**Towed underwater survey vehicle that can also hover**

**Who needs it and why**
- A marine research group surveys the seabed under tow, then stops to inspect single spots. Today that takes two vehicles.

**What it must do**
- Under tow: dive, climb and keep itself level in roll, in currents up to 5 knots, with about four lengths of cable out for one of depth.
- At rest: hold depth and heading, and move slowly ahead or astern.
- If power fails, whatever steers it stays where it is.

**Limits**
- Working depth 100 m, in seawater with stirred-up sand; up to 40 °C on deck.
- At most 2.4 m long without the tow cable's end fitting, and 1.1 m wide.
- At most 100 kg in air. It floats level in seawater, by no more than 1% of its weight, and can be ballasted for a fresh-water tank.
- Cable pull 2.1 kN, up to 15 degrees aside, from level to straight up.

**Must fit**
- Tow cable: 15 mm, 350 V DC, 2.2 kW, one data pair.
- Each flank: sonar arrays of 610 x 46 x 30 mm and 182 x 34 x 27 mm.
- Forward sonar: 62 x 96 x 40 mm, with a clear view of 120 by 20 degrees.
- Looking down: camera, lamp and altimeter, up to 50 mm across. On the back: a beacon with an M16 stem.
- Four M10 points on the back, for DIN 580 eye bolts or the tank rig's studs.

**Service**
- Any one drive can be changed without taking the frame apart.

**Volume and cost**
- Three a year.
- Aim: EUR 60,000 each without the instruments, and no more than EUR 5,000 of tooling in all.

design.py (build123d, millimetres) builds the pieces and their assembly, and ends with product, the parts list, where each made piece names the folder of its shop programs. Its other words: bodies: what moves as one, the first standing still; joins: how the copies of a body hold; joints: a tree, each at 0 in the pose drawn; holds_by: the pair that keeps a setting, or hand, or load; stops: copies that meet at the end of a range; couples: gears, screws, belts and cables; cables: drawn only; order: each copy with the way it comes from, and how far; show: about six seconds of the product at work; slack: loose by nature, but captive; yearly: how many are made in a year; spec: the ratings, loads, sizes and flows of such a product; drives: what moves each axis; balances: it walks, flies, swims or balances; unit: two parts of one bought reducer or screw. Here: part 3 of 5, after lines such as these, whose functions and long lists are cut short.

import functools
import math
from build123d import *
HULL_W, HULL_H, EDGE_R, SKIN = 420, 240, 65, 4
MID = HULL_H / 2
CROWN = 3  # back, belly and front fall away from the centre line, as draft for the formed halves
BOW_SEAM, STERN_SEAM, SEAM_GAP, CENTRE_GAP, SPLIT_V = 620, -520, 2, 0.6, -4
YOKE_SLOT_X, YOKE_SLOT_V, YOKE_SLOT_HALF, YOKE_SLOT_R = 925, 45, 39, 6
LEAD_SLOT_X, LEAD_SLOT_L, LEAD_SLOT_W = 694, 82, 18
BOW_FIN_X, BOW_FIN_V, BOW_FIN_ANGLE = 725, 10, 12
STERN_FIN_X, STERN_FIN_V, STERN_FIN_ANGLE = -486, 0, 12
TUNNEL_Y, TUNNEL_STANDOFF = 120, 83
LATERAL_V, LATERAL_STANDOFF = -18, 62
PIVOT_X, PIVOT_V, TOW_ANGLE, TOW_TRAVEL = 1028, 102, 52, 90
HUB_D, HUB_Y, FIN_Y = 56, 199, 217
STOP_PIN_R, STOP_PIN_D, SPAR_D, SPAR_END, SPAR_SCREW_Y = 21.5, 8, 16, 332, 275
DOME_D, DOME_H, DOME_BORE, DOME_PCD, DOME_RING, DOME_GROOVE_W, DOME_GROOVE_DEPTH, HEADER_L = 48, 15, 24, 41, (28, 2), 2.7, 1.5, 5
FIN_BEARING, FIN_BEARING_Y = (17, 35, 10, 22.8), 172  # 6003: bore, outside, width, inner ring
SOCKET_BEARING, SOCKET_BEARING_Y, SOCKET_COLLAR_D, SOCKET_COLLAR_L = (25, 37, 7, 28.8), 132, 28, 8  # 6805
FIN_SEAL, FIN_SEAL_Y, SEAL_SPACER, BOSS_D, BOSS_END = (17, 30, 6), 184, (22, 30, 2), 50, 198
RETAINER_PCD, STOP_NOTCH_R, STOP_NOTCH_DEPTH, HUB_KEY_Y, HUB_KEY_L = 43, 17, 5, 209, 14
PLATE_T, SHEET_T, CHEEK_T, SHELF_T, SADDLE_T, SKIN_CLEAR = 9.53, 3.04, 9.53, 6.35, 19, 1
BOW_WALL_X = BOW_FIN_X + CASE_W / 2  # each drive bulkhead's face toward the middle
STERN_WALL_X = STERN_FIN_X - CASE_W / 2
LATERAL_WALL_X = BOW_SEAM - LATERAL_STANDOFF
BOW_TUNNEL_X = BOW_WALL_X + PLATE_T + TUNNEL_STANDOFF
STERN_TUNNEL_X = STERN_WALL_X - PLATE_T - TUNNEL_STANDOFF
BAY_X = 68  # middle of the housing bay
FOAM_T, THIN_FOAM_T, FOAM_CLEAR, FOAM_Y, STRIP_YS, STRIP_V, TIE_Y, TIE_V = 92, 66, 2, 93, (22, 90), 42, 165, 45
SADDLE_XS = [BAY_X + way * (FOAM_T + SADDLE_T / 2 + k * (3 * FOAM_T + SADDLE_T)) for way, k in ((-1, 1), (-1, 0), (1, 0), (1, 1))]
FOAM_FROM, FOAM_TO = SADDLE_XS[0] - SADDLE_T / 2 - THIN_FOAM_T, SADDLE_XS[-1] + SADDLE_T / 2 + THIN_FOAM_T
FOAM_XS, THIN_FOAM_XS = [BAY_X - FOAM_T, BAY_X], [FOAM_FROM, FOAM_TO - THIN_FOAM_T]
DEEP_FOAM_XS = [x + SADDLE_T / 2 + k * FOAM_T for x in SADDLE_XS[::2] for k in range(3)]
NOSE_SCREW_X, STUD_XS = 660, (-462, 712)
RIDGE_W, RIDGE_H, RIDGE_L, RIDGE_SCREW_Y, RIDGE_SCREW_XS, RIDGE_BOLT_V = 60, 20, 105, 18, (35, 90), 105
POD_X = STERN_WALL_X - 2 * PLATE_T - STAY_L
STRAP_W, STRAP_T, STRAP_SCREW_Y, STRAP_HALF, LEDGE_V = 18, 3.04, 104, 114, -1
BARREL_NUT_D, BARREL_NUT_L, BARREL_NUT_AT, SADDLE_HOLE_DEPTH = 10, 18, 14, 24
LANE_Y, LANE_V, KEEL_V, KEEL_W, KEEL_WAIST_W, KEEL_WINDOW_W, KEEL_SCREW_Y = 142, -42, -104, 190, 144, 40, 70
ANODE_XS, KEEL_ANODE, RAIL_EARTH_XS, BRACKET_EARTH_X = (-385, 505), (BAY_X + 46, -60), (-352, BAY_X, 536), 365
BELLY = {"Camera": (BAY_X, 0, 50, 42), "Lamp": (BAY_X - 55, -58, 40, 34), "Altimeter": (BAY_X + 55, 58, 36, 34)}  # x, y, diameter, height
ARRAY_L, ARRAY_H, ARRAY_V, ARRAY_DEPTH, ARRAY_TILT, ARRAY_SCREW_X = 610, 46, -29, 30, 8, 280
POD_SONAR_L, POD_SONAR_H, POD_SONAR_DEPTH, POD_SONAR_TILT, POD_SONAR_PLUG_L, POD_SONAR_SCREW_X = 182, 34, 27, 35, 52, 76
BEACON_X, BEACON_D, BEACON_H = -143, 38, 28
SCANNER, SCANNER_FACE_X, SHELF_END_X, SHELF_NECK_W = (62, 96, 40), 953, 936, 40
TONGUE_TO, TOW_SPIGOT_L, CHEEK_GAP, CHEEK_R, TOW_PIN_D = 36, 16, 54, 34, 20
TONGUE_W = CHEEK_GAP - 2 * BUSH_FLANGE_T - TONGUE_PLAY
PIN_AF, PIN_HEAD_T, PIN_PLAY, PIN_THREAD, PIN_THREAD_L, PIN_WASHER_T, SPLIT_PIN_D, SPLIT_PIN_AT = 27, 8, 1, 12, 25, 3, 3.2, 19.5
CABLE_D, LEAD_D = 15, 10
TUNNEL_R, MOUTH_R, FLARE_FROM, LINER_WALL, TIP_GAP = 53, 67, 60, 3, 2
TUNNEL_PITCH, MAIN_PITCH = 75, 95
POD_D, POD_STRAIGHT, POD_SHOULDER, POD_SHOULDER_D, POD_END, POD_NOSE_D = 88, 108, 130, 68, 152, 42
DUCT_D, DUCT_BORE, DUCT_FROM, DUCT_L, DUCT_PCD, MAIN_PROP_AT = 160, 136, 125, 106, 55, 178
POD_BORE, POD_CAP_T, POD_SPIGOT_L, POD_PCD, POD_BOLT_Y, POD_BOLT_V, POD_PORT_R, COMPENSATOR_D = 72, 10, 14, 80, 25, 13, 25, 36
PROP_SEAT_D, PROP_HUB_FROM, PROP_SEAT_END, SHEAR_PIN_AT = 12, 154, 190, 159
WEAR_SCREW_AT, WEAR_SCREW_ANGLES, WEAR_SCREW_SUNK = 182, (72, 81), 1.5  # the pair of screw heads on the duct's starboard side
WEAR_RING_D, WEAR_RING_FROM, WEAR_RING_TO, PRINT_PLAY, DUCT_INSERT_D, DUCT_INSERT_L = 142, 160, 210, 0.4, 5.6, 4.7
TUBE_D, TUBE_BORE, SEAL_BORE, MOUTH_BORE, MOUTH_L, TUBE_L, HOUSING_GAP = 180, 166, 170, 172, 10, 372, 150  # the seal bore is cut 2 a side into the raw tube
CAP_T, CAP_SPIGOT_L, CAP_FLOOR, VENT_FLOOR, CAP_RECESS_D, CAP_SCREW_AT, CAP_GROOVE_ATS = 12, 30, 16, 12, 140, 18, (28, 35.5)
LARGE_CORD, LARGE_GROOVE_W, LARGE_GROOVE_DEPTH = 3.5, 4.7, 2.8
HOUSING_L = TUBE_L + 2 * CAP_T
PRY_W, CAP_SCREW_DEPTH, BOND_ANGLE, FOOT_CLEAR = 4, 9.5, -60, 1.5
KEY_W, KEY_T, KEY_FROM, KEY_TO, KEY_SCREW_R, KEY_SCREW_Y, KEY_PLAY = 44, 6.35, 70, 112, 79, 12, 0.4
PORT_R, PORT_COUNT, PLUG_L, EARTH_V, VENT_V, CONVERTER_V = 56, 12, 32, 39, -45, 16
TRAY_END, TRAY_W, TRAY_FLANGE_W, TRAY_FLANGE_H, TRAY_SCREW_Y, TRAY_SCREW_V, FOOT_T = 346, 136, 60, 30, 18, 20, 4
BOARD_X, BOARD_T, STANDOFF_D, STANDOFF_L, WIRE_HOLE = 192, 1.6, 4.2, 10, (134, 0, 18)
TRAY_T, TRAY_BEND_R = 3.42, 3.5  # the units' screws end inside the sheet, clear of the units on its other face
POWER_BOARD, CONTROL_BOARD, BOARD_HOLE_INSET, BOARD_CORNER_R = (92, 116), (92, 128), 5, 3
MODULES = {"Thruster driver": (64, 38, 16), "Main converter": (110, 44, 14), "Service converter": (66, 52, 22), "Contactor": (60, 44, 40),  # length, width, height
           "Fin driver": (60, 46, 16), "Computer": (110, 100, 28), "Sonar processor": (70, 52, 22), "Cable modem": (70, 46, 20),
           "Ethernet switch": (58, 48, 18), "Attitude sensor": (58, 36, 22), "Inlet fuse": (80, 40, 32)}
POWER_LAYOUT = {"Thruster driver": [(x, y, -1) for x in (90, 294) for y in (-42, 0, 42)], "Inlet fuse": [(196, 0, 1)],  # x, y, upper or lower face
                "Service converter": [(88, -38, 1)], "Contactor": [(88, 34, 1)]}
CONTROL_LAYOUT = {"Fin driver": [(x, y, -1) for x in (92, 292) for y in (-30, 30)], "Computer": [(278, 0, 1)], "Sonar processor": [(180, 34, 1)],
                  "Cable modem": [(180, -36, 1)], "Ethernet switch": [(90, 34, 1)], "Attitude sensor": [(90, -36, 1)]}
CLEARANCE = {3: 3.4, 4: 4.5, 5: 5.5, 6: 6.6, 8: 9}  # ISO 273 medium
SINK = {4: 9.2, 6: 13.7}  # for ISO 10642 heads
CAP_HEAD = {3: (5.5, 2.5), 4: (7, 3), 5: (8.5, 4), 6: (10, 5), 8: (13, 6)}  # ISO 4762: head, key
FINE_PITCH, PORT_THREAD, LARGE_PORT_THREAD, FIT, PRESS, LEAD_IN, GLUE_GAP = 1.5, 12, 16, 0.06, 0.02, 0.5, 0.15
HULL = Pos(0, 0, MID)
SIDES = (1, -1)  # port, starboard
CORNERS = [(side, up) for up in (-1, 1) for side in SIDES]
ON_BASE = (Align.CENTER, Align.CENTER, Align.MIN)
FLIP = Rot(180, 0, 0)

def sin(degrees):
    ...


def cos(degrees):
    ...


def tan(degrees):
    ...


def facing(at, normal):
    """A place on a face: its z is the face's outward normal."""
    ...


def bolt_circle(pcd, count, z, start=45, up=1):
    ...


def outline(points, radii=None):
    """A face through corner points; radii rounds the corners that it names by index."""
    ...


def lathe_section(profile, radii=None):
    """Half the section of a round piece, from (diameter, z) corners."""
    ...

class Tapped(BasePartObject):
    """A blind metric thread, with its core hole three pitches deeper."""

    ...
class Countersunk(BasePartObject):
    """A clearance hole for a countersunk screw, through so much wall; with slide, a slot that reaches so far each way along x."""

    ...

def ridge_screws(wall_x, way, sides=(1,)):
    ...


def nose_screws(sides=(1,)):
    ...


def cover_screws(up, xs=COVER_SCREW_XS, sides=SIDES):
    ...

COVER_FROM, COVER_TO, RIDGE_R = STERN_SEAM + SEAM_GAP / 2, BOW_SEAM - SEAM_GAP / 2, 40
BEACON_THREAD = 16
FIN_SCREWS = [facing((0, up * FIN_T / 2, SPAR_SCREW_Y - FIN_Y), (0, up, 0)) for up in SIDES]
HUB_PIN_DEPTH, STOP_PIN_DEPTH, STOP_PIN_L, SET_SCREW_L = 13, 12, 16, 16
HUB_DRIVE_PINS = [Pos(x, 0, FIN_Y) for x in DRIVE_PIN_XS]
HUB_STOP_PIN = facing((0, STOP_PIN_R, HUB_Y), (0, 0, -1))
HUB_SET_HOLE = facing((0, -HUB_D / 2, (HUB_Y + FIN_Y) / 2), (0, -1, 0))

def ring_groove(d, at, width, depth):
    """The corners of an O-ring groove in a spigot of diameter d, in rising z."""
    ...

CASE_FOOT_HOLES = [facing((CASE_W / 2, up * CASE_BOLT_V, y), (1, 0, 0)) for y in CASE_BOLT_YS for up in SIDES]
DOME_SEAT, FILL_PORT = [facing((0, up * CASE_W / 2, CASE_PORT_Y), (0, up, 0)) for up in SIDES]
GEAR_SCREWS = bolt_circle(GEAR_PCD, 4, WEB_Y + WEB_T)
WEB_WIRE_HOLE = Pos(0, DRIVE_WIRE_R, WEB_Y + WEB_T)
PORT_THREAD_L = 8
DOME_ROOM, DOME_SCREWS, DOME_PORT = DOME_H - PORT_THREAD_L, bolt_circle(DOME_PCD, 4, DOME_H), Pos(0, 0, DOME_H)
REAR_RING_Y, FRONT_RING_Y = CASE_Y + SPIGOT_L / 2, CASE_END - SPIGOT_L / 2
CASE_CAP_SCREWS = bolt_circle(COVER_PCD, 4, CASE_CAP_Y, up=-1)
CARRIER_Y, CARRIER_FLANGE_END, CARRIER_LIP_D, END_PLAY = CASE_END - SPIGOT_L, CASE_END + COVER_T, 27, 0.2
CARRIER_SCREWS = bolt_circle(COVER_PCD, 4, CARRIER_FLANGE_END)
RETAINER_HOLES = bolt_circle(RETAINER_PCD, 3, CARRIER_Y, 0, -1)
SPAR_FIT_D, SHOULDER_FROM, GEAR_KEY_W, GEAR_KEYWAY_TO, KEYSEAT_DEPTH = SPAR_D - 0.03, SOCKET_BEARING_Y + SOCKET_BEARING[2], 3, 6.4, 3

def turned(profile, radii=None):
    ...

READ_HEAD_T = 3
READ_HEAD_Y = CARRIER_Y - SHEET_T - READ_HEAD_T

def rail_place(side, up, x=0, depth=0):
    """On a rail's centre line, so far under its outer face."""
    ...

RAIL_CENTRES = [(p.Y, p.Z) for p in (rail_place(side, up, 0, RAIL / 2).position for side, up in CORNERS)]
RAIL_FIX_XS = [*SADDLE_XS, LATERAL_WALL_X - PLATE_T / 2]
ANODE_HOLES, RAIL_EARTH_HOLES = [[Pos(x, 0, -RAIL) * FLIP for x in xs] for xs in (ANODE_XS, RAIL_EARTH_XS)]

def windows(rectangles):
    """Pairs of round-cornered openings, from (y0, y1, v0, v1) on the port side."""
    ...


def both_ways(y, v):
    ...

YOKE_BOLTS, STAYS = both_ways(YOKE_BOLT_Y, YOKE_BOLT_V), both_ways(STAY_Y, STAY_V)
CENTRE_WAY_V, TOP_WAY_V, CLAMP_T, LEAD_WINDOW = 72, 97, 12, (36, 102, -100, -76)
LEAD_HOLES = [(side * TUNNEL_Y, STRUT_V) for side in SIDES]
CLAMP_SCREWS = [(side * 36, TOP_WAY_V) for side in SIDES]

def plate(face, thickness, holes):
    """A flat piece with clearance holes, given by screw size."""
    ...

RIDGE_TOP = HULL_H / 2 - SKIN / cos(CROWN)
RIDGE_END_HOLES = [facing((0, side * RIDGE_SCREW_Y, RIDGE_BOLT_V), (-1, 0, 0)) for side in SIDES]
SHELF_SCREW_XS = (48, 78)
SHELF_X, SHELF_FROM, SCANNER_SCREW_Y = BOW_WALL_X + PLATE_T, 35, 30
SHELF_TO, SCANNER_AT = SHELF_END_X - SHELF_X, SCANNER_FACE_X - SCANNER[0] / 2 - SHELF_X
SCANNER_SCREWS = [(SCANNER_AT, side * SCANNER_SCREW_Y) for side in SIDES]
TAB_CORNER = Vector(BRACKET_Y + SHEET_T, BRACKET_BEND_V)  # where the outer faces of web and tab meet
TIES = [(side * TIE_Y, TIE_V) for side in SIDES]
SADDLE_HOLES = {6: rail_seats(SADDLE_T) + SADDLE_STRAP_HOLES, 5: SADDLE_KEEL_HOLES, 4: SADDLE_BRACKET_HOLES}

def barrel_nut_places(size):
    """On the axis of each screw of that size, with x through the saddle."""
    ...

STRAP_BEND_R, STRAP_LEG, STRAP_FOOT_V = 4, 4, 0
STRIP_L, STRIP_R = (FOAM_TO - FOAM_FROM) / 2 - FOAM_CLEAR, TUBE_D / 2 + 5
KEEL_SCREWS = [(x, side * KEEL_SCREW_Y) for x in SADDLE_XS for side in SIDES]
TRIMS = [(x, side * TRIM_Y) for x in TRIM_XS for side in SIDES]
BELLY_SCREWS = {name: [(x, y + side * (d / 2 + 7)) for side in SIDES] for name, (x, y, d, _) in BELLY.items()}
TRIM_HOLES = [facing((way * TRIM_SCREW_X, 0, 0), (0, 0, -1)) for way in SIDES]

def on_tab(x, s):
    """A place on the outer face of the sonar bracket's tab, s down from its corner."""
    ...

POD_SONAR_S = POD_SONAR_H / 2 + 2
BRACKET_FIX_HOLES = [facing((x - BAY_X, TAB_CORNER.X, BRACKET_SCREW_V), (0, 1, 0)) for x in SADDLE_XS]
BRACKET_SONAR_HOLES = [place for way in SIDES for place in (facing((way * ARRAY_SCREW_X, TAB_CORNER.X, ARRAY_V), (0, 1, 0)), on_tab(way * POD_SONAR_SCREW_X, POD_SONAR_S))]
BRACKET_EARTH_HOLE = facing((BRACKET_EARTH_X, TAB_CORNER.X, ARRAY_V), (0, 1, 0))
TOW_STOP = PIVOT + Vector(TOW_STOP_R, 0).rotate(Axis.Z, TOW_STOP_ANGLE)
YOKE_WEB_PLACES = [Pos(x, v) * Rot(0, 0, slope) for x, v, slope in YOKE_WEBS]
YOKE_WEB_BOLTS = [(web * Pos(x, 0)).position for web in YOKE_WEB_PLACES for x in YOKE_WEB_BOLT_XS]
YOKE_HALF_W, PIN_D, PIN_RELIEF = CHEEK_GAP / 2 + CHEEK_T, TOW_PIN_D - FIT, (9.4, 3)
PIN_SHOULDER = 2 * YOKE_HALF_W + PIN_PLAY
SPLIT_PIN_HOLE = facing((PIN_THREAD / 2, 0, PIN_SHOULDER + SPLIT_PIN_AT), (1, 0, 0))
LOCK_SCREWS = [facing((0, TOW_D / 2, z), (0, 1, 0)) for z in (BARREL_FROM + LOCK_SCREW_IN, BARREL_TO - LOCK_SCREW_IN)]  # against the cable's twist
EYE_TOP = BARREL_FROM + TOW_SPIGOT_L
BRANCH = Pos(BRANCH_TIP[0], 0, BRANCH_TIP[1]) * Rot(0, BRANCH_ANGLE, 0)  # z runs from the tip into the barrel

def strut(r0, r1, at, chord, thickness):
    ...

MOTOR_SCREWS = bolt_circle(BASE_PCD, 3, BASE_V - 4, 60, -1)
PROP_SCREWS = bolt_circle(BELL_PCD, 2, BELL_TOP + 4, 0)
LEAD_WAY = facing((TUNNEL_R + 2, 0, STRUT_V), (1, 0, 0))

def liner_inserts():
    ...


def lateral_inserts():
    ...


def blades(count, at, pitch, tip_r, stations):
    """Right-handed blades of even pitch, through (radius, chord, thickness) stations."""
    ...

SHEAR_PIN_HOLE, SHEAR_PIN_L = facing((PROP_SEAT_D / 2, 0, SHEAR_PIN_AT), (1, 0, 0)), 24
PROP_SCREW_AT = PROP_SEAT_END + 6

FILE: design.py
def make_main_propeller():
    tip_r, end = DUCT_BORE / 2 - TIP_GAP, DUCT_FROM + DUCT_L - 6
    with BuildPart() as propeller:
        revolve(lathe_section([(0, PROP_HUB_FROM), (46, PROP_HUB_FROM), (42, PROP_SCREW_AT + 4), (18, end), (0, end)], {2: 30}), Axis.Z)
        add(blades(4, MAIN_PROP_AT, MAIN_PITCH, tip_r, [(14, 26, 7), (32, 38, 5.5), (50, 48, 4), (tip_r + 1, 52, 2.8)]))
        with Locations((0, 0, PROP_HUB_FROM)):
            Cylinder(PROP_SEAT_D / 2 + 0.15, PROP_SEAT_END - PROP_HUB_FROM, align=ON_BASE, mode=Mode.SUBTRACT)
            Box(SHEAR_PIN_L + 2, 4.3, SHEAR_PIN_AT + 2.5 - PROP_HUB_FROM, align=ON_BASE, mode=Mode.SUBTRACT)
        with Locations((0, 0, PROP_SCREW_AT)):
            Hole(CLEARANCE[6] / 2, 6)
            Cylinder(6.4, 40, align=ON_BASE, mode=Mode.SUBTRACT)
    return propeller.part


DUCT_SCREWS = bolt_circle(DUCT_PCD, 4, POD_SHOULDER + 6)
WEAR_SCREWS = [Rot(0, 0, angle) * facing((DUCT_D / 2 - WEAR_SCREW_SUNK, 0, WEAR_SCREW_AT), (1, 0, 0)) for angle in WEAR_SCREW_ANGLES]
DUCT_WALL = (DUCT_D - DUCT_BORE) / 2


def duct_section():
    z0, z1 = DUCT_FROM, DUCT_FROM + DUCT_L
    return lathe_section([(DUCT_BORE + 10, z0), (DUCT_D, z0), (DUCT_D, z1 - 16), (DUCT_BORE + 14, z1), (DUCT_BORE + 8, z1), (DUCT_BORE, z1 - 32), (DUCT_BORE, z0 + 22)],
                         {0: 3, 1: 4, 2: 30, 3: 1.2, 4: 1.2, 5: 60, 6: 40})


def make_wear_ring():
    """Lines the duct where sand passes the blade tips; the ends of the two screws in the duct's side stand in its holes"""
    with BuildPart() as lining:
        revolve(duct_section(), Axis.Z)
        with Locations((0, 0, WEAR_RING_FROM)):
            Cylinder((WEAR_RING_D - PRINT_PLAY) / 2, WEAR_RING_TO - WEAR_RING_FROM, align=ON_BASE, mode=Mode.INTERSECT)
        with Locations(*WEAR_SCREWS):
            Hole((4 + PRINT_PLAY) / 2, DUCT_WALL)
    return lining.part


def make_duct():
    with BuildPart() as duct:
        revolve(duct_section(), Axis.Z)
        with Locations((0, 0, WEAR_RING_FROM)):
            Cylinder(WEAR_RING_D / 2, DUCT_L, align=ON_BASE, mode=Mode.SUBTRACT)
        with Locations(*WEAR_SCREWS):
            Hole(CLEARANCE[4] / 2, DUCT_WALL)
            Hole(DUCT_INSERT_D / 2, DUCT_INSERT_L + 1)
            Cylinder(4.2, 2 * WEAR_SCREW_SUNK, align=ON_BASE, mode=Mode.SUBTRACT)
        revolve(lathe_section([(0, POD_SHOULDER), (POD_SHOULDER_D, POD_SHOULDER), (POD_SHOULDER_D - 2, POD_SHOULDER + 6), (48, POD_END), (0, POD_END)]), Axis.Z)
        for turn in range(0, 360, 90):
            add(Rot(0, 0, turn) * strut(POD_NOSE_D / 2, DUCT_BORE / 2 + 7, (POD_SHOULDER + POD_END) / 2, 19, 6))
        Hole(POD_NOSE_D / 2 + 0.25, 2 * POD_END)
        with Locations(*DUCT_SCREWS):
            Hole(CLEARANCE[4] / 2, 7)
            Cylinder(4, 20, align=ON_BASE, mode=Mode.SUBTRACT)
    return duct.part


# ======================================================================== Dry housings

TUBE_SEAT_L, TUBE_SCREW_AT = CAP_SPIGOT_L + 2, CAP_SCREW_AT - CAP_T
CAP_END, CAP_SPIGOT_D, CAP_COLLAR_D = CAP_T + CAP_SPIGOT_L, SEAL_BORE - 0.12, MOUTH_BORE - 0.2  # 170 H8/f7
CAP_COLLAR = [(CAP_COLLAR_D, CAP_T), (CAP_COLLAR_D, CAP_T + MOUTH_L - 1), (CAP_SPIGOT_D, CAP_T + MOUTH_L)]


def radial_places(d, z, angles=range(30, 390, 60)):
    return [facing((d / 2 * cos(a), d / 2 * sin(a), z), (cos(a), sin(a), 0)) for a in angles]


TUBE_SCREWS = radial_places(TUBE_D, TUBE_SCREW_AT) + radial_places(TUBE_D, TUBE_L - TUBE_SCREW_AT)
TUBE_BOND_HOLE, = radial_places(TUBE_D, TUBE_L - TUBE_SCREW_AT, [BOND_ANGLE])  # a lug on a bare spot, its screw in a bare thread of the vent cap
TUBE_MOUTH = [(MOUTH_BORE + 1, 0), (MOUTH_BORE, LEAD_IN), (MOUTH_BORE, MOUTH_L),  # wider than the O-rings, which pass the screw holes unsqueezed
              (SEAL_BORE, MOUTH_L + 3), (SEAL_BORE, TUBE_SEAT_L), (TUBE_BORE, TUBE_SEAT_L + 1)]


def make_housing_tube():
    with BuildPart() as tube:
        revolve(lathe_section([(TUBE_D, 0), (TUBE_D, TUBE_L)] + [(d, TUBE_L - z) for d, z in TUBE_MOUTH] + TUBE_MOUTH[::-1]), Axis.Z)
        with Locations(*TUBE_SCREWS):
            Countersunk(4, 7)
        with Locations(TUBE_BOND_HOLE):
            Hole(CLEARANCE[4] / 2, 7)
    return tube.part


CAP_SCREW_HOLES = radial_places(CAP_COLLAR_D, CAP_SCREW_AT)
PORT_RING = bolt_circle(2 * PORT_R, PORT_COUNT, 0, 180 / PORT_COUNT, -1)
LARGE_PORTS = (6, 7, 11)
CAP_PORTS = {PORT_THREAD: [port for k, port in enumerate(PORT_RING) if k not in LARGE_PORTS], LARGE_PORT_THREAD: [PORT_RING[k] for k in LARGE_PORTS]}
KEY_SCREWS = [(KEY_SCREW_R, side * KEY_SCREW_Y) for side in SIDES]
CAP_KEY_HOLES = [facing((*spot, 0), (0, 0, -1)) for spot in KEY_SCREWS]
PRY_Y = MOUTH_BORE / 2
CAP_TRAY_HOLES = [facing((-TRAY_SCREW_V, side * TRAY_SCREW_Y, CAP_FLOOR), (0, 0, 1)) for side in SIDES]
CAP_EARTH_HOLES = [facing((0, 0, 0), (0, 0, -1)), *[Pos(-EARTH_V, side * 6, CAP_FLOOR) for side in SIDES]]  # one outside and two inside, each on a bare spot
VENT_EARTH_HOLE, (VENT_BOND_HOLE,) = Pos(20, -28, VENT_FLOOR), radial_places(CAP_COLLAR_D, CAP_SCREW_AT, [-BOND_ANGLE])
VENT_PORT = facing((-VENT_V, 0, 0), (0, 0, -1))
CONVERTER_PLACE = Pos(-CONVERTER_V, 0, VENT_FLOOR) * Rot(0, 0, 90)


def ears(name):
    """Where a bought unit's screws are: two on a diagonal, or four in a long one."""
    length, width, _ = MODULES[name]
    return both_ways(length / 2 - 5, width / 2 - 8) if length > 100 else [(way * (length / 2 - 5), way * (width / 2 - 8)) for way in SIDES]


CONVERTER_HOLES = [CONVERTER_PLACE * Pos(*ear) for ear in ears("Main converter")]


def end_cap(floor):
    """With the vent plug out, two levers in the opposed slots draw it squarely off its O-rings."""
    grooves = [corner for at in CAP_GROOVE_ATS for corner in ring_groove(CAP_SPIGOT_D, at, LARGE_GROOVE_W, LARGE_GROOVE_DEPTH - 0.06)]
    with BuildPart() as cap:
        revolve(lathe_section([(0, 0), (TUBE_D - 2, 0), (TUBE_D, 1), (TUBE_D, CAP_T), *CAP_COLLAR, *grooves, (CAP_SPIGOT_D, CAP_END - 2), (CAP_SPIGOT_D - 1.5, CAP_END),
                               (CAP_RECESS_D, CAP_END), (CAP_RECESS_D, floor), (0, floor)]), Axis.Z)
        with Locations(*CAP_SCREW_HOLES):
            Tapped(4, CAP_SCREW_DEPTH)
        with Locations(*[(0, side * (PRY_Y + 5), CAP_T - PRY_W / 2) for side in SIDES]):
            Box(TUBE_D, 10, PRY_W, mode=Mode.SUBTRACT)
    return cap.part


def make_connector_cap():
    with BuildPart() as cap:
        add(end_cap(CAP_FLOOR))
        for size, ports in CAP_PORTS.items():
            with Locations(*ports):
                Hole(size / 2, CAP_FLOOR)
        with Locations(*CAP_KEY_HOLES):
            Tapped(5, 11)
        with Locations(*CAP_TRAY_HOLES, *CAP_EARTH_HOLES):
            Tapped(4, 8.5)
    return cap.part


def make_vent_cap():
    """The aft one carries the main converter, and passes its heat to the sea."""
    with BuildPart() as cap:
        add(end_cap(VENT_FLOOR))
        with Locations(VENT_PORT):
            Hole(PORT_THREAD / 2, VENT_FLOOR)
        with Locations(*CONVERTER_HOLES):
            Tapped(3, 6)
        with Locations(VENT_EARTH_HOLE):
            Tapped(4, 6.5)
        with Locations(VENT_BOND_HOLE):
            Tapped(4, CAP_SCREW_DEPTH)
    return cap.part


def housing_key_face():
    side = [(KEY_FROM, KEY_W / 2), (KEY_TO - 4, KEY_W / 2), (KEY_TO, KEY_W / 2 - 3)]
    return outline([(x, -y) for x, y in side] + side[::-1], {0: 3, 5: 3})

def make_housing_key():
    """Stays on the connector cap, and drops into the keel plate: the housing can neither slide nor turn, and the attitude sensor keeps its zero within 0.1 degree."""
    return plate(housing_key_face(), KEY_T, {5: KEY_SCREWS})


def on_tray(x, y, up):
    return Pos(x, y, up * TRAY_T / 2) * Rot(0 if up > 0 else 180, 0, 0)


def board_holes(size):
    return both_ways(size[0] / 2 - BOARD_HOLE_INSET, size[1] / 2 - BOARD_HOLE_INSET)


BOARD_PLACE = on_tray(BOARD_X, 0, -1)
TRAY_NECK = 14  # the flanges stand on short necks


def tray_screws(layout):
    return [on_tray(*spot) * Pos(x, y) for name, spots in layout.items() for spot in spots for x, y in ears(name)]


def board_screws(size):
    return [BOARD_PLACE * Pos(x, y) for x, y in board_holes(size)]


def tray_face(x0, x1):
    """The tray's flat between x0 and x1."""
    side = [(x0, TRAY_FLANGE_W / 2), (CAP_FLOOR + TRAY_NECK, TRAY_FLANGE_W / 2), (CAP_END + 8, TRAY_W / 2), (TRAY_END - TRAY_NECK - 4, TRAY_W / 2),
            (TRAY_END - TRAY_NECK + 4, TRAY_FLANGE_W / 2), (x1, TRAY_FLANGE_W / 2)]
    with BuildSketch() as face:
        add(outline([(x, -y) for x, y in side] + side[::-1], {k: 3 for k in (1, 2, 3, 4, 7, 8, 9, 10)}))
        with Locations(WIRE_HOLE[:2]):
            Circle(WIRE_HOLE[2] / 2, mode=Mode.SUBTRACT)
    return face.sketch


TRAY_FRONT_HOLES = [facing((CAP_FLOOR + TRAY_T, side * TRAY_SCREW_Y, TRAY_SCREW_V), (1, 0, 0)) for side in SIDES]
TRAY_FOOT_HOLES = [facing((TRAY_END, side * TRAY_SCREW_Y, TRAY_SCREW_V), (1, 0, 0)) for side in SIDES]
TRAY_EARTH_HOLES = [on_tray(250, y, 1) for y in (44, 58)]


def tray(layout, board, earth_holes=()):
    t, root = TRAY_T, TRAY_BEND_R + TRAY_T + 0.2
    with BuildPart() as sheet:
        extrude(tray_face(CAP_FLOOR + root, TRAY_END - root), t / 2, both=True)
        for x, way in ((CAP_FLOOR, 1), (TRAY_END, -1)):
            corners = [(0, -t / 2), (root, -t / 2), (root, t / 2), (t, t / 2), (t, TRAY_FLANGE_H), (0, TRAY_FLANGE_H)]
            extrude(Plane.XZ * outline([(x + way * u, v) for u, v in corners], {0: TRAY_BEND_R + t, 3: TRAY_BEND_R}), TRAY_FLANGE_W / 2, both=True)
        with Locations(*TRAY_FRONT_HOLES):
            Hole(CLEARANCE[4] / 2, t + 1)
        with Locations(*TRAY_FOOT_HOLES, *tray_screws(layout)):
            Hole(1.5, t + 1)
        with Locations(*board_screws(board)):
            Hole(STANDOFF_D / 2, t + 1)
        for hole in earth_holes:
            with Locations(hole):
                Hole(2, t + 1)
    return sheet.part


def make_power_tray():
    return tray(POWER_LAYOUT, POWER_BOARD, TRAY_EARTH_HOLES)


def make_control_tray():
    return tray(CONTROL_LAYOUT, CONTROL_BOARD)


LEAK_PROBE_V, FAN_V, FAN_W, FAN_T, FAN_HOLE_D = -72, -32, 50, 15, 42
FAN_SCREWS = [(side * 20, FAN_V + side * 20) for side in SIDES]


def foot_face():
    with BuildSketch() as face:
        Circle(TUBE_BORE / 2 - FOOT_CLEAR)
        add(windows([(32, 68, -30, 34)]), mode=Mode.SUBTRACT)
        with Locations((0, FAN_V)):
            Circle(FAN_HOLE_D / 2, mode=Mode.SUBTRACT)
        with Locations(*FAN_SCREWS):
            Circle(CLEARANCE[4] / 2, mode=Mode.SUBTRACT)
        with Locations(*[(side * TRAY_SCREW_Y, TRAY_SCREW_V) for side in SIDES]):
            Circle(CLEARANCE[3] / 2, mode=Mode.SUBTRACT)
    return face.sketch


def make_tray_foot():
    return plate(foot_face(), FOOT_T, {})


def bare_board(size):
    with BuildPart() as board:
        with BuildSketch():
            RectangleRounded(*size, BOARD_CORNER_R)
            with Locations(*board_holes(size)):
                Circle(1.6, mode=Mode.SUBTRACT)
        extrude(amount=BOARD_T)
    return board.part


def make_distribution_board():
    return bare_board(POWER_BOARD)


def make_interface_board():
    return bare_board(CONTROL_BOARD)


EAR_T, TERMINAL_H, TERMINAL_INSET = 3, 4, 16


def module(name):
    """A bought electronic unit: a body on its mounting ears, with a keyed socket at each end."""
    length, width, height = MODULES[name]
    with BuildPart() as unit:
        with BuildSketch():
            RectangleRounded(length, width, 3)
            with Locations(*ears(name)):
                Circle(CLEARANCE[3] / 2, mode=Mode.SUBTRACT)
        extrude(amount=EAR_T)
        with BuildSketch():
            RectangleRounded(length - 20, width - 2, 2)
        extrude(amount=height)
        with Locations(*[(way * (length / 2 - TERMINAL_INSET), 0, height) for way in SIDES]):
            Box(8, min(width - 12, 44), TERMINAL_H, align=ON_BASE)
    return unit.part


# ======================================================================== Other bought parts

def hexagon(across_flats):
    with BuildSketch() as face:
        RegularPolygon(across_flats / 2, 6, major_radius=False)
    return face.sketch


def screw(size, length, head, key, top):
    """A socket screw: head is its outline from the shank round to the top face, which lies at top."""
    with BuildPart() as piece:
        revolve(lathe_section([(0, -length), (0.8 * size, -length), (size, 0.1 * size - length), *head, (0, top)]), Axis.Z)
        extrude(Plane.XY.offset(top) * hexagon(key), -0.45 * size, mode=Mode.SUBTRACT)
    return piece.part


@functools.cache
def cap_screw(size, length):
    d, key = CAP_HEAD[size]
    return screw(size, length, [(size, 0), (d, 0), (d, 0.9 * size), (0.9 * d, size)], key, size)


@functools.cache
def flat_screw(size, length):
    return screw(size, length, [(size, -0.62 * size), (2.24 * size, 0)], {4: 2.5, 6: 4}[size], 0)


@functools.cache
def button_screw(size, length):
    return screw(size, length, [(size, 0), (1.9 * size, 0), (1.9 * size, 0.08 * size), (1.5 * size, 0.35 * size), (0.85 * size, 0.55 * size)], {4: 2.5, 5: 3}[size], 0.55 * size)


def hex_bolt(size, length, across_flats, height):
    with BuildPart() as bolt:
        extrude(hexagon(across_flats), height)
        revolve(lathe_section([(0, -length), (0.8 * size, -length), (size, 0.1 * size - length), (size, 0), (0, 0)]), Axis.Z)
    return bolt.part


def set_screw(size, length):
    return screw(size, length, [(size, 0)], size / 2, 0)


def nut(size, across_flats, height, collar=0):
    with BuildPart() as piece:
        extrude(hexagon(across_flats), height)
        if collar:
            Cylinder(0.45 * across_flats, height + collar, align=ON_BASE)
        Hole(size / 2)
    return piece.part


def pin(d, length):
    return turned([(0, 0), (0.8 * d, 0), (d, 0.1 * d), (d, length - 0.1 * d), (0.8 * d, length), (0, length)])


def barrel_nut(size):
    """A pin along x, tapped across its middle."""
    with BuildPart() as piece:
        Cylinder(BARREL_NUT_D / 2 - 0.02, BARREL_NUT_L, rotation=(0, 90, 0))
        Hole(size / 2)
        with Locations((BARREL_NUT_L / 2, 0, 0)):
            Box(3, 1.2, BARREL_NUT_D, mode=Mode.SUBTRACT)
    return piece.part


PORT_CORD, PORT_GROOVE_DEPTH = 1.5, 1.15


def port_fitting(body, size=PORT_THREAD, inner_end=((0, -PORT_THREAD_L),), hexagon_h=7):
    """A fitting of fine thread with an O-ring groove under its hexagon."""
    with BuildPart() as fitting:
        extrude(hexagon(size + 6), hexagon_h)
        Cylinder(size / 2 + 2, PORT_GROOVE_DEPTH, align=ON_BASE, mode=Mode.SUBTRACT)
        revolve(lathe_section([*inner_end, (size, -PORT_THREAD_L), (size, hexagon_h), *body]), Axis.Z)
    return fitting.part


def connector(size, **inside):
    return port_fitting([(size + 4, 7), (size + 4, 22), (size + 1, 24), (size - 1, PLUG_L), (0, PLUG_L)], size, **inside)


def make_actuator_connector():
    """The drive's leads plug into the keyed header on its back."""
    end = -PORT_THREAD_L - HEADER_L
    return connector(PORT_THREAD, inner_end=[(0, end), (10, end), (10, -PORT_THREAD_L)])


def make_compensator():
    """It is tightened on the bench; its long hexagon also stands clear of the tail plate."""
    return port_fitting([(15, 22), (COMPENSATOR_D, 26), (COMPENSATOR_D, 88), (12, 88), (12, 96), (0, 96)], hexagon_h=22)


def make_port_plug():
    return port_fitting([(0, 7)])


def make_depth_sensor():
    return port_fitting([(15, 7), (15, 16), (5, 16), (5, 12), (0, 12)])


SONAR_SCREW_SEAT = 9


def make_side_scan_array():
    face = [(-ARRAY_H / 2, 0), (ARRAY_H / 2, 0), (ARRAY_H / 2, ARRAY_DEPTH), (-ARRAY_H / 2, ARRAY_DEPTH - ARRAY_H * tan(ARRAY_TILT))]
    with BuildPart() as array:
        extrude(Plane.YZ * outline(face, {2: 2, 3: 2}), ARRAY_L / 2, both=True)
        with Locations(*[(way * ARRAY_SCREW_X, 0, SONAR_SCREW_SEAT) for way in SIDES]):
            Hole(CLEARANCE[5] / 2)
            Cylinder(5, ARRAY_DEPTH, align=ON_BASE, mode=Mode.SUBTRACT)
    return array.part


def make_lower_sonar():
    with BuildPart() as sonar:
        with BuildSketch(Plane.YZ):
            RectangleRounded(POD_SONAR_H, POD_SONAR_DEPTH, 2, align=(Align.CENTER, Align.MIN))
        extrude(amount=POD_SONAR_L / 2, both=True)
        plug = Pos(POD_SONAR_L / 2, 0, POD_SONAR_DEPTH / 2 + 1) * Rot(0, 90, 0)
        add(plug * turned([(0, 0), (18, 0), (18, 8), (23, 8), (23, 36), (16, 42), (10, POD_SONAR_PLUG_L), (0, POD_SONAR_PLUG_L)]))
        with Locations(*[(way * POD_SONAR_SCREW_X, 0, SONAR_SCREW_SEAT) for way in SIDES]):
            Hole(CLEARANCE[5] / 2)
            Cylinder(5, POD_SONAR_DEPTH, align=ON_BASE, mode=Mode.SUBTRACT)
    return sonar.part


def make_forward_sonar():
    length, width, height = SCANNER
    with BuildPart() as sonar:
        with Locations((SCANNER_AT, 0, 0)):
            Box(length, width, height, align=ON_BASE)
        fillet(sonar.edges().filter_by(Axis.X), 6)
        with Locations(*SCANNER_SCREWS):
            Hole(2.5, 12)
    return sonar.part


FLANGE_T = 4


def belly_sensor(name):
    _, _, d, height = BELLY[name]
    with BuildPart() as sensor:
        revolve(lathe_section([(0, -6), (d - 12, -6), (d - 12, -7), (d - 6, -7), (d - 6, 0), (d, 0), (d, height - 2), (d - 4, height), (0, height)]), Axis.Z)
        with BuildSketch():
            SlotOverall(d + 26, 14, rotation=90)
        extrude(amount=FLANGE_T)
        with Locations(*[(0, side * (d / 2 + 7)) for side in SIDES]):
            Hole(CLEARANCE[3] / 2)
    return sensor.part


BEACON_STEM = 24


def make_beacon():
    return turned([(0, -BEACON_STEM), (14, -BEACON_STEM), (14, -15), (BEACON_THREAD, -15), (BEACON_THREAD, 0), (BEACON_D, 0), (BEACON_D, BEACON_H), (0, BEACON_H)], {6: 3})


ANODE_T = 9


def make_anode():
    return turned([(CLEARANCE[5], 0), (40, 0), (36, ANODE_T), (CLEARANCE[5], ANODE_T)])


LUG_T, LUG_L, LUG_BARREL_D = 0.8, 18, 4


def make_earth_lug():
    with BuildPart() as lug:
        with BuildSketch():
            Circle(4.5)
            Rectangle(LUG_L - 6, LUG_BARREL_D - 1, align=(Align.MIN, Align.CENTER))
            Circle(2.15, mode=Mode.SUBTRACT)
        extrude(amount=LUG_T)
        with Locations(facing((LUG_L - 8, 0, LUG_BARREL_D / 2 + 0.1), (1, 0, 0))):
            Cylinder(LUG_BARREL_D / 2, 8, align=ON_BASE)
    return lug.part


def make_fan():
    """Stirs the housing's air along the tube, which the sea cools."""
    with BuildPart() as fan:
        with BuildSketch():
            with Locations((0, FAN_V)):
                RectangleRounded(FAN_W, FAN_W, 4)
                Circle(FAN_W / 2 - 1.5, mode=Mode.SUBTRACT)
                Circle(12)
                Rectangle(FAN_W - 2, 2)
                Rectangle(2, FAN_W - 2)
            with Locations(*FAN_SCREWS):
                Circle(2.15, mode=Mode.SUBTRACT)
        extrude(amount=FAN_T)
    return fan.part


def grommet(bore, d, wall):
    t = wall / 2
    return turned([(bore, -t - 2), (d + 2, -t - 2), (d + 2, -t), (d, -t), (d, t), (d + 2, t), (d + 2, t + 2), (bore, t + 2)])


def make_window_edging():
    y0, y1, v0, v1 = LEAD_WINDOW
    opening = lambda out: RectangleRounded(y1 - y0 + 2 * out, v1 - v0 + 2 * out, 10 + out)
    flange, seat, bore = opening(2), opening(0), opening(-1.2)
    with BuildPart() as edging:
        extrude(seat, PLATE_T / 2, both=True)
        for way in SIDES:
            extrude(Plane.XY.offset(way * PLATE_T / 2) * flange, way * 1.2)
        extrude(bore, PLATE_T, both=True, mode=Mode.SUBTRACT)
    return edging.part


def make_slot_edging():
    """Lines the slot in which the blue lead slides"""
    opening = lambda out: SlotOverall(LEAD_SLOT_L + 2 * out, LEAD_SLOT_W + 2 * out)
    flange, seat, bore, half = opening(2), opening(0), opening(-2), SKIN / 2 + 0.2
    with BuildPart() as edging:
        extrude(seat, half, both=True)
        for way in SIDES:
            extrude(Plane.XY.offset(way * half) * flange, way * 1.2)
        extrude(bore, SKIN, both=True, mode=Mode.SUBTRACT)
    return edging.part


def make_yoke_edging():
    """Covers the aft edge of the yoke's slot, over which the blue lead sweeps"""
    half, wall, lip = SKIN / 2 + GLUE_GAP, 1.2, 6
    section = outline([(-lip, half), (0, half), (0, -half), (-lip, -half), (-lip, -half - wall), (2, -half - wall), (2, half + wall), (-lip, half + wall)], {5: 1.5, 6: 1.5})
    with BuildPart() as edging:
        for side in SIDES:
            extrude(Plane.XZ * section, CHEEK_GAP / 2 - 2, dir=(0, side * cos(CROWN), -sin(CROWN)))
    return edging.part


def make_lead_clamp():
    """A split strain-relief block with rubber inserts, for the blue lead and the forward sonar's cable."""
    with BuildPart() as clamp:
        with BuildSketch():
            with Locations((0, TOP_WAY_V)):
                RectangleRounded(84, 20, 3)
            for side, d in zip(SIDES, (LEAD_D, 6)):
                with Locations((side * PORT_R * cos(75), TOP_WAY_V)):
                    Circle(d / 2 + 0.1, mode=Mode.SUBTRACT)
            with Locations(*CLAMP_SCREWS):
                Circle(CLEARANCE[4] / 2, mode=Mode.SUBTRACT)
        extrude(amount=CLAMP_T)
    return clamp.part


def leak_probe(length, width):
    with BuildPart() as probe:
        Box(length, width, 3, align=ON_BASE)
    return probe.part


# ======================================================================== Where everything stands

def across(x):
    """The place of a cross plate whose aft face lies at x."""
    return HULL * Plane.YZ.offset(x).location


def on_wall(x, way, spots):
    return [HULL * facing((x, y, v), (way, 0, 0)) for y, v in spots]


def sunk(size, places):
    """Countersunk heads seat a little under the face."""
    return [place * Pos(0, 0, (2.24 * size - SINK[size]) / 2) for place in places]


def each(frames, *places):
    return [frame * place for frame in frames for place in places or [Pos()]]


def both_sides(xs, thickness):
    """Foam blocks to port, then turned round to starboard."""
    return [across(x) for x in xs] + [across(x + thickness) * Rot(0, 180, 0) for x in xs]


def up_by(z):
    return Pos(0, 0, z)


FIN_AXES = [(x, v, angle, turn, side) for x, v, angle, turn in ((BOW_FIN_X, BOW_FIN_V, BOW_FIN_ANGLE, 0), (STERN_FIN_X, STERN_FIN_V, STERN_FIN_ANGLE, 180)) for side in SIDES]
CASES = [HULL * Pos(x, 0, v) * Rot(-90 * side, 0, 0) * Rot(0, 0, turn) for x, v, _, turn, side in FIN_AXES]
SHAFTS = [HULL * Pos(x, 0, v) * Rot(0, angle, 0) * Rot(-90 * side, 0, 0) * Rot(0, 0, turn) for x, v, angle, turn, side in FIN_AXES]
FINS = [HULL * Pos(x, 0, v) * Rot(0, angle, 0) * Rot(-90 * side, 0, 0) * up_by(FIN_Y) for x, v, angle, _, side in FIN_AXES]
DOMES, FILL_PORTS = zip(*[sorted(each([case], DOME_SEAT, FILL_PORT), key=lambda place: place.position.Z) for case in CASES])
UNDERSIDES = [case * Rot(0, 0, turn) for case, turn in zip(CASES, (0, 180, 180, 0))]  # y points down, to the dome
PROBE_ANGLE = 22
BOW_TUNNELS = [HULL * Pos(BOW_TUNNEL_X, side * TUNNEL_Y, 0) for side in SIDES]
STERN_TUNNELS = [HULL * Pos(STERN_TUNNEL_X, side * TUNNEL_Y, 0) for side in SIDES]
LATERAL = HULL * Plane((BOW_SEAM, 0, LATERAL_V), x_dir=(0, 0, -1), z_dir=(0, 1, 0)).location
TUNNELS = [*each(BOW_TUNNELS, Rot(0, 0, 180)), *STERN_TUNNELS, LATERAL]
POD = HULL * Plane((POD_X, 0, 0), x_dir=(0, 0, -1), z_dir=(-1, 0, 0)).location
TOW = HULL * Pos(PIVOT_X, 0, PIVOT_V) * Rot(0, 90 - TOW_ANGLE, 0)
PIVOT_PIN = HULL * facing((PIVOT_X, -YOKE_HALF_W, PIVOT_V), (0, 1, 0))
CHEEKS = [HULL * Pos(SHELF_X, side * CHEEK_GAP / 2, 0) * Rot(90, 0, 0) for side in SIDES]
POWER, CONTROL = HULL * Pos(BAY_X - HOUSING_GAP / 2, 0, 0) * Rot(0, 0, 180), HULL * Pos(BAY_X + HOUSING_GAP / 2, 0, 0)
HOUSINGS = each([POWER, CONTROL], Rot(0, 90, 0))
CAPS = each(HOUSINGS, Pos(), up_by(HOUSING_L) * FLIP)
SADDLES = [across(x - SADDLE_T / 2) for x in SADDLE_XS]
BRACKETS = [HULL * Pos(BAY_X, 0, 0) * Rot(0, 0, turn) for turn in (0, 180)]
ARRAYS = each(BRACKETS, Plane((0, TAB_CORNER.X, ARRAY_V), x_dir=(-1, 0, 0), z_dir=(0, 1, 0)).location)
LOWER_SONARS = [bracket * on_tab(0, POD_SONAR_S) * Rot(0, 0, turn) for bracket, turn in zip(BRACKETS, (0, 180))]
RIDGES = each([HULL * Pos(SHELF_X, 0, 0), HULL * Pos(STERN_WALL_X - PLATE_T, 0, 0) * Rot(0, 0, 180)], Pos(), FLIP)
SHELF = HULL * Pos(SHELF_X, 0, RIDGE_H - RIDGE_TOP)
KEEL = HULL * up_by(KEEL_V)
BEACON = HULL * Pos(BEACON_X, 0, MID - (RIDGE_R + SKIN) * (1 / cos(CROWN) - 1))
TIE_L, WASHER_T = FOAM_TO - FOAM_FROM + 26, 1.6
TIE_ENDS = on_wall(FOAM_TO, 1, TIES) + on_wall(FOAM_FROM, -1, TIES)

# Ports in the caps that face each other, by side and by degrees above the middle plane.
POWER_PORTS = {"port bow": (1, -15), "starboard bow": (-1, -15), "port stern": (1, -45), "starboard stern": (-1, -45), "main": (1, -75), "lateral": (-1, -75),
               "tow": (1, 75), "link": (1, 45)}
SPARE_PORTS = [(1, 15), (-1, 15), (-1, 45), (-1, 75)]
CONTROL_PORTS = {"port bow": (1, -15), "starboard bow": (-1, -15), "port stern": (1, -45), "starboard stern": (-1, -45), "altimeter": (1, -75), "camera": (-1, -75),
                 "port array": (1, 15), "starboard array": (-1, 15), "beacon": (1, 45), "link": (-1, 45), "scanner": (-1, 75)}
DEPTH_PORT = (1, 75)
CORNER_PORTS = ["port bow", "starboard bow", "port stern", "starboard stern"]
CONNECTORS = {  # thread, ports of the power housing, ports of the control housing, contacts; no plug fits the socket of another kind
    "Tow connector": (LARGE_PORT_THREAD, ["tow"], [], "6 pins, 600 V 10 A"),
    "Link connector": (LARGE_PORT_THREAD, ["link"], ["link"], "10 poles, 60 V, two of them 15 A"),
    "Main connector": (LARGE_PORT_THREAD, ["main"], [], "3 poles, 60 V 25 A"),
    "Ethernet connector": (LARGE_PORT_THREAD, [], ["scanner", "camera"], "8 poles, 60 V 3 A"),
    "Thruster connector": (PORT_THREAD, [*CORNER_PORTS, "lateral"], [], "3 poles, 60 V 10 A"),
    "Fin connector": (PORT_THREAD, [], CORNER_PORTS, "16 poles, 30 V, three of them 5 A"),
    "Array connector": (PORT_THREAD, [], ["port array", "starboard array"], "4 poles, screened"),
    "Sensor connector": (PORT_THREAD, [], ["altimeter", "beacon"], "5 poles, 30 V 2 A"),
}


def port_place(housing, side, angle):
    way = 1 if housing is POWER else -1
    return HULL * facing((BAY_X - way * HOUSING_GAP / 2, side * PORT_R * cos(angle), PORT_R * sin(angle)), (way, 0, 0))


def in_trays(power, control):
    return each([POWER], *power) + each([CONTROL], *control)


FEET = each([POWER, CONTROL], Plane.YZ.offset(TRAY_END).location)
LOWER_RAILS = [HULL * rail_place(side, -1) for side in SIDES]


def lug_place(hole, way):
    """A ring terminal on that hole, its barrel pointing about that way."""
    normal = hole.z_axis.direction
    return Plane(hole.position, x_dir=Vector(way) - normal * normal.dot(Vector(way)), z_dir=normal).location


TUBES = each(HOUSINGS, up_by(CAP_T))
INNER_LUGS = [lug_place(CAPS[0] * hole, (0, -side, 0)) for hole, side in zip(CAP_EARTH_HOLES[1:], SIDES)]
TRAY_LUGS = [lug_place(POWER * hole, (way, 0, 0)) for hole, way in zip(TRAY_EARTH_HOLES, SIDES)]
CAP_LUGS = [lug_place(cap * CAP_EARTH_HOLES[0], (0, side * cos(30), -sin(30))) for cap, side in zip(CAPS[::2], SIDES)]
RAIL_LUGS = [lug_place(bar * hole, (0, -side, 0)) for bar, side in zip(LOWER_RAILS, SIDES) for hole in RAIL_EARTH_HOLES]
BRACKET_LUGS = [lug_place(bracket * BRACKET_EARTH_HOLE, (way, 0, 0)) for bracket, way in zip(BRACKETS, SIDES)]
LUGS = INNER_LUGS + TRAY_LUGS + CAP_LUGS + RAIL_LUGS + BRACKET_LUGS
VENT_LUG, TUBE_LUGS = lug_place(CAPS[1] * VENT_EARTH_HOLE, (0, -1, 0)), [lug_place(tube * TUBE_BOND_HOLE, (0, 0, -1)) for tube in TUBES]
CONVERTER = CAPS[1] * CONVERTER_PLACE
BOARD_POSTS = in_trays(board_screws(POWER_BOARD), board_screws(CONTROL_BOARD))

PLACES = {
    "Port nose": [HULL], "Starboard nose": [HULL], "Tail half": [HULL, HULL * FLIP], "Upper cover": [HULL], "Lower cover": [HULL],
    "Port bow top rim": BOW_TUNNELS[:1], "Port bow bottom rim": BOW_TUNNELS[:1], "Starboard bow top rim": BOW_TUNNELS[1:], "Starboard bow bottom rim": BOW_TUNNELS[1:],
    "Right stern rim": [STERN_TUNNELS[0], STERN_TUNNELS[1] * FLIP], "Left stern rim": [STERN_TUNNELS[0], STERN_TUNNELS[1] * FLIP],
    "Hub recess": [HULL * Plane((BOW_FIN_X, 0, BOW_FIN_V), x_dir=(-side, 0, 0), z_dir=(0, side, 0)).location for side in SIDES],
    "Lateral mouth": [HULL * Plane((BOW_SEAM, 0, LATERAL_V), x_dir=(-side, 0, 0), z_dir=(0, side, 0)).location for side in SIDES],
    "Skin screw": sunk(4, each([HULL], *cover_screws(1), *cover_screws(-1), *nose_screws(SIDES), *ridge_screws(STERN_WALL_X, -1, SIDES))),
    "Rig stud": [HULL * rail_place(side, 1, x) for x in STUD_XS for side in SIDES],
    "Slot edging": [HULL * Pos(LEAD_SLOT_X, 0, MID - SKIN / 2 - LEAD_SLOT_W / 4 * tan(CROWN))], "Yoke edging": [HULL * Pos(YOKE_SLOT_X, 0, MID - SKIN / 2)],
    "Beacon": [BEACON], "Beacon nut": [HULL * Pos(BEACON_X, 0, RIDGE_TOP - 12 * tan(CROWN)) * FLIP],

    "Lower rail": LOWER_RAILS, "Upper rail": [HULL * rail_place(side, 1) for side in SIDES],
    "Rail screw": sunk(6, [HULL * rail_place(side, up, x) for side, up in CORNERS for x in SADDLE_XS]),
    "Bulkhead screw": sunk(6, [HULL * rail_place(side, up, RAIL_FIX_XS[-1]) for side, up in CORNERS]),
    "Rail end bolt": on_wall(SHELF_X, 1, RAIL_CENTRES) + on_wall(STERN_WALL_X - PLATE_T, -1, RAIL_CENTRES),
    "Bow bulkhead": [across(BOW_WALL_X)], "Stern bulkhead": [across(STERN_WALL_X - PLATE_T)], "Tunnel bulkhead": [across(LATERAL_WALL_X - PLATE_T)],
    "Lead grommet": on_wall(BOW_WALL_X + PLATE_T / 2, 1, LEAD_HOLES) + on_wall(STERN_WALL_X - PLATE_T / 2, -1, LEAD_HOLES) + each(TUNNELS, LEAD_WAY * up_by(PLATE_T / 2)),
    "Centre grommet": on_wall(BOW_WALL_X + PLATE_T / 2, 1, [(0, CENTRE_WAY_V)]) + on_wall(STERN_WALL_X - PLATE_T / 2, -1, [(0, -CENTRE_WAY_V)]),
    "Window edging": [across(LATERAL_WALL_X - PLATE_T / 2) * Pos(side * sum(LEAD_WINDOW[:2]) / 2, sum(LEAD_WINDOW[2:]) / 2) for side in SIDES],
    "Lead clamp": [across(LATERAL_WALL_X)], "Clamp screw": on_wall(LATERAL_WALL_X + CLAMP_T, 1, CLAMP_SCREWS),
    "Tail plate": [across(POD_X)], "Tail stay": on_wall(POD_X + PLATE_T, 1, STAYS),
    "Stay bolt": on_wall(POD_X, -1, STAYS) + on_wall(STERN_WALL_X, 1, STAYS),
    "Ridge bar": RIDGES, "Ridge bolt": each(RIDGES, *[hole * up_by(PLATE_T) for hole in RIDGE_END_HOLES]),
    "Saddle": SADDLES, "Strap": [HULL * Pos(x, 0, 0) for x in SADDLE_XS],
    **{f"Barrel nut M{size}": each(SADDLES, *barrel_nut_places(size)) for size in SADDLE_HOLES},
    "Strap screw": [HULL * Pos(x, side * STRAP_SCREW_Y, STRAP_FOOT_V + STRAP_T) for x in SADDLE_XS for side in SIDES],
    "Buoyancy block": both_sides(FOAM_XS, FOAM_T), "Deep buoyancy block": both_sides(DEEP_FOAM_XS, FOAM_T), "Thin buoyancy block": both_sides(THIN_FOAM_XS, THIN_FOAM_T),
    "Buoyancy strip": [HULL * Pos(x, 0, 0) * Rot(0, 0, turn) for x in (FOAM_FROM + STRIP_L / 2, FOAM_TO - STRIP_L / 2) for turn in (0, 180)],
    "Bow buoyancy block": both_sides([LATERAL_WALL_X, LATERAL_WALL_X + THIN_FOAM_T], THIN_FOAM_T), "Nose buoyancy block": each([HULL, HULL * FLIP], up_by(-FOAM_T / 2)),
    "Tie rod": on_wall((FOAM_FROM + FOAM_TO + TIE_L) / 2, 1, TIES), "Tie washer": TIE_ENDS, "Tie nut": each(TIE_ENDS, up_by(WASHER_T)),
    "Keel plate": [KEEL * up_by(-SHEET_T)], "Keel screw": [KEEL * Pos(x, y, -SHEET_T) * FLIP for x, y in KEEL_SCREWS],
    "Trim weight": [KEEL * Pos(*spot) for spot in TRIMS], "Trim screw": each([KEEL * Pos(x, y, -SHEET_T) for x, y in TRIMS], *TRIM_HOLES),
    "Anode": each(LOWER_RAILS, *ANODE_HOLES), "Anode screw": each(each(LOWER_RAILS, *ANODE_HOLES), up_by(ANODE_T)),
    "Keel anode": [KEEL * Pos(*KEEL_ANODE)], "Keel anode screw": [KEEL * Pos(*KEEL_ANODE, ANODE_T)],
    "Earth lug": LUGS, "Earth screw": each(LUGS, up_by(LUG_T)), "Vent earth lug": [VENT_LUG], "Vent earth screw": [VENT_LUG * up_by(LUG_T)],
    "Tube earth lug": TUBE_LUGS, "Tube earth screw": each(TUBE_LUGS, up_by(LUG_T)),
    **{name: [KEEL * Pos(x, y)] for name, (x, y, _, _) in BELLY.items()},
    "Sensor screw": [KEEL * Pos(x, y, FLANGE_T) for spots in BELLY_SCREWS.values() for x, y in spots],
    "Sonar bracket": BRACKETS, "Bracket screw": sunk(4, each(BRACKETS, *BRACKET_FIX_HOLES)), "Side-scan array": ARRAYS, "Lower sonar": LOWER_SONARS,
    "Sonar screw": each(BRACKETS, *[hole * up_by(SONAR_SCREW_SEAT) for hole in BRACKET_SONAR_HOLES]),
    "Sonar nut": each(BRACKETS, *[hole * up_by(-SHEET_T) * FLIP for hole in BRACKET_SONAR_HOLES]),
    "Sonar shelf": [SHELF], "Forward sonar": [SHELF * up_by(SHELF_T)],
    "Shelf screw": [SHELF * Pos(x, y) * FLIP for x, y in SCANNER_SCREWS] + [SHELF * Pos(x, 0, SHELF_T) for x in SHELF_SCREW_XS],

    "Port cheek": CHEEKS[:1], "Starboard cheek": CHEEKS[1:], "Yoke web": each(CHEEKS[:1], *YOKE_WEB_PLACES),
    "Web bolt": [CHEEKS[1] * Pos(spot) * up_by(CHEEK_T) for spot in YOKE_WEB_BOLTS], "Web nut": [CHEEKS[0] * Pos(spot) * FLIP * up_by(CHEEK_T) for spot in YOKE_WEB_BOLTS],
    "Yoke bolt": on_wall(SHELF_X + CHEEK_T, 1, YOKE_BOLTS), "Yoke nut": on_wall(BOW_WALL_X, -1, YOKE_BOLTS),
    **{name: [CHEEKS[0] * Pos(TOW_STOP)] for name in ("Tow stop", "Stop buffer")},
    "Tow pin": [PIVOT_PIN], "Tow pin washer": [PIVOT_PIN * up_by(PIN_SHOULDER)], "Tow pin nut": [PIVOT_PIN * up_by(PIN_SHOULDER + PIN_WASHER_T)],
    "Split pin": [PIVOT_PIN * Pos(SPLIT_PIN_HOLE.position) * Rot(0, 90, 0) * up_by(0.3)],
    "Tow bush": [TOW * facing((0, side * TONGUE_W / 2, 0), (0, side, 0)) for side in SIDES],
    "Tow lock screw": sunk(4, each([TOW], *LOCK_SCREWS)),
    **{name: [TOW] for name in ("Tow eye", "Tow barrel", "Tow head", "Potting cone", "Bend relief", "Lead branch")},

    "Termination socket": [TOW * BRANCH], "Lead plug": [TOW * BRANCH], "Termination anode": [TOW * up_by(EYE_TOP)], "Termination anode screw": [TOW * up_by(EYE_TOP + ANODE_T)],

    "Right actuator case": CASES[::3], "Left actuator case": CASES[1:3],
    **{name: CASES for name in ("Actuator cap", "Bearing carrier", "Fin brake", "Fin motor stator", "Fin motor rotor", "Fin gearbox case")},
    **{name: SHAFTS for name in ("Fin gearbox output", "Clutch sleeve", "Clutch ring", "Fin shaft", "Fin hub")},
    "Gearbox screw": each(CASES, *GEAR_SCREWS), "Actuator cap screw": each(CASES, *CASE_CAP_SCREWS), "Carrier screw": each(CASES, *CARRIER_SCREWS),
    "Actuator cap ring": each(CASES, up_by(REAR_RING_Y)), "Carrier ring": each(CASES, up_by(FRONT_RING_Y)),
    "Fin bearing outer": each(CASES, up_by(FIN_BEARING_Y)), "Fin bearing inner": each(SHAFTS, up_by(FIN_BEARING_Y)),
    "Socket bearing outer": each(CASES, up_by(SOCKET_BEARING_Y)), "Socket bearing inner": each(SHAFTS, up_by(SOCKET_BEARING_Y)),
    "Fin seal": each(CASES, up_by(FIN_SEAL_Y), up_by(BOSS_END - FIN_SEAL[2])), "Seal spacer": each(CASES, up_by(FIN_SEAL_Y + FIN_SEAL[2])),  # the room between the seals is packed with grease
    "Bearing retainer": each(CASES, up_by(CARRIER_Y - SHEET_T)), "Encoder head": each(CASES, up_by(READ_HEAD_Y)), "Encoder ring": each(SHAFTS, up_by(READ_HEAD_Y - 5.5)),
    "Retainer screw": each(CASES, *[hole * up_by(SHEET_T + READ_HEAD_T) for hole in RETAINER_HOLES]),
    "Wiring dome": DOMES, "Dome ring": each(DOMES, up_by(DOME_GROOVE_DEPTH / 2)), "Dome screw": each(DOMES, *DOME_SCREWS), "Actuator connector": each(DOMES, DOME_PORT), "Fill plug": FILL_PORTS,
    "Actuator leak probe": each(UNDERSIDES, Rot(0, 0, PROBE_ANGLE) * WEB_WIRE_HOLE),
    "Actuator bolt": each(CASES, *[hole * up_by(PLATE_T) for hole in CASE_FOOT_HOLES[:2]]),
    "Outer actuator bolt": each(CASES, *[hole * up_by(PLATE_T) for hole in CASE_FOOT_HOLES[2:]]),  # behind a liner, where a spanner comes in from the flank
    "Hub key": each(SHAFTS, Pos(SPAR_D / 2 - KEYSEAT_DEPTH, 0, HUB_KEY_Y)), "Drive pin": each(SHAFTS, *[hole * up_by(-12) for hole in HUB_DRIVE_PINS]),
    "Hub screw": each(SHAFTS, HUB_SET_HOLE * up_by(SET_SCREW_L - (HUB_D - SPAR_FIT_D) / 2)),
    "Stop pin": each(SHAFTS, HUB_STOP_PIN * up_by(1 - STOP_PIN_DEPTH)), "Bow fin": FINS[:2], "Stern fin": FINS[2:], "Fin screw": sunk(4, each(FINS, *FIN_SCREWS)),

    "Port bow liner": TUNNELS[0:1], "Starboard bow liner": TUNNELS[1:2], "Port stern liner": TUNNELS[2:3], "Starboard stern liner": TUNNELS[3:4], "Lateral liner": [LATERAL],
    "Liner insert": each(TUNNELS[:4], *liner_inserts()) + each([LATERAL], *lateral_inserts()),
    "Liner bolt": each(each(TUNNELS[:4], *liner_inserts()) + each([LATERAL], *lateral_inserts()), up_by(PLATE_T)),
    "Tunnel motor stator": TUNNELS, "Tunnel motor rotor": TUNNELS, "Tunnel motor screw": each(TUNNELS, *MOTOR_SCREWS), "Tunnel propeller screw, thread lock": each(TUNNELS, *PROP_SCREWS),
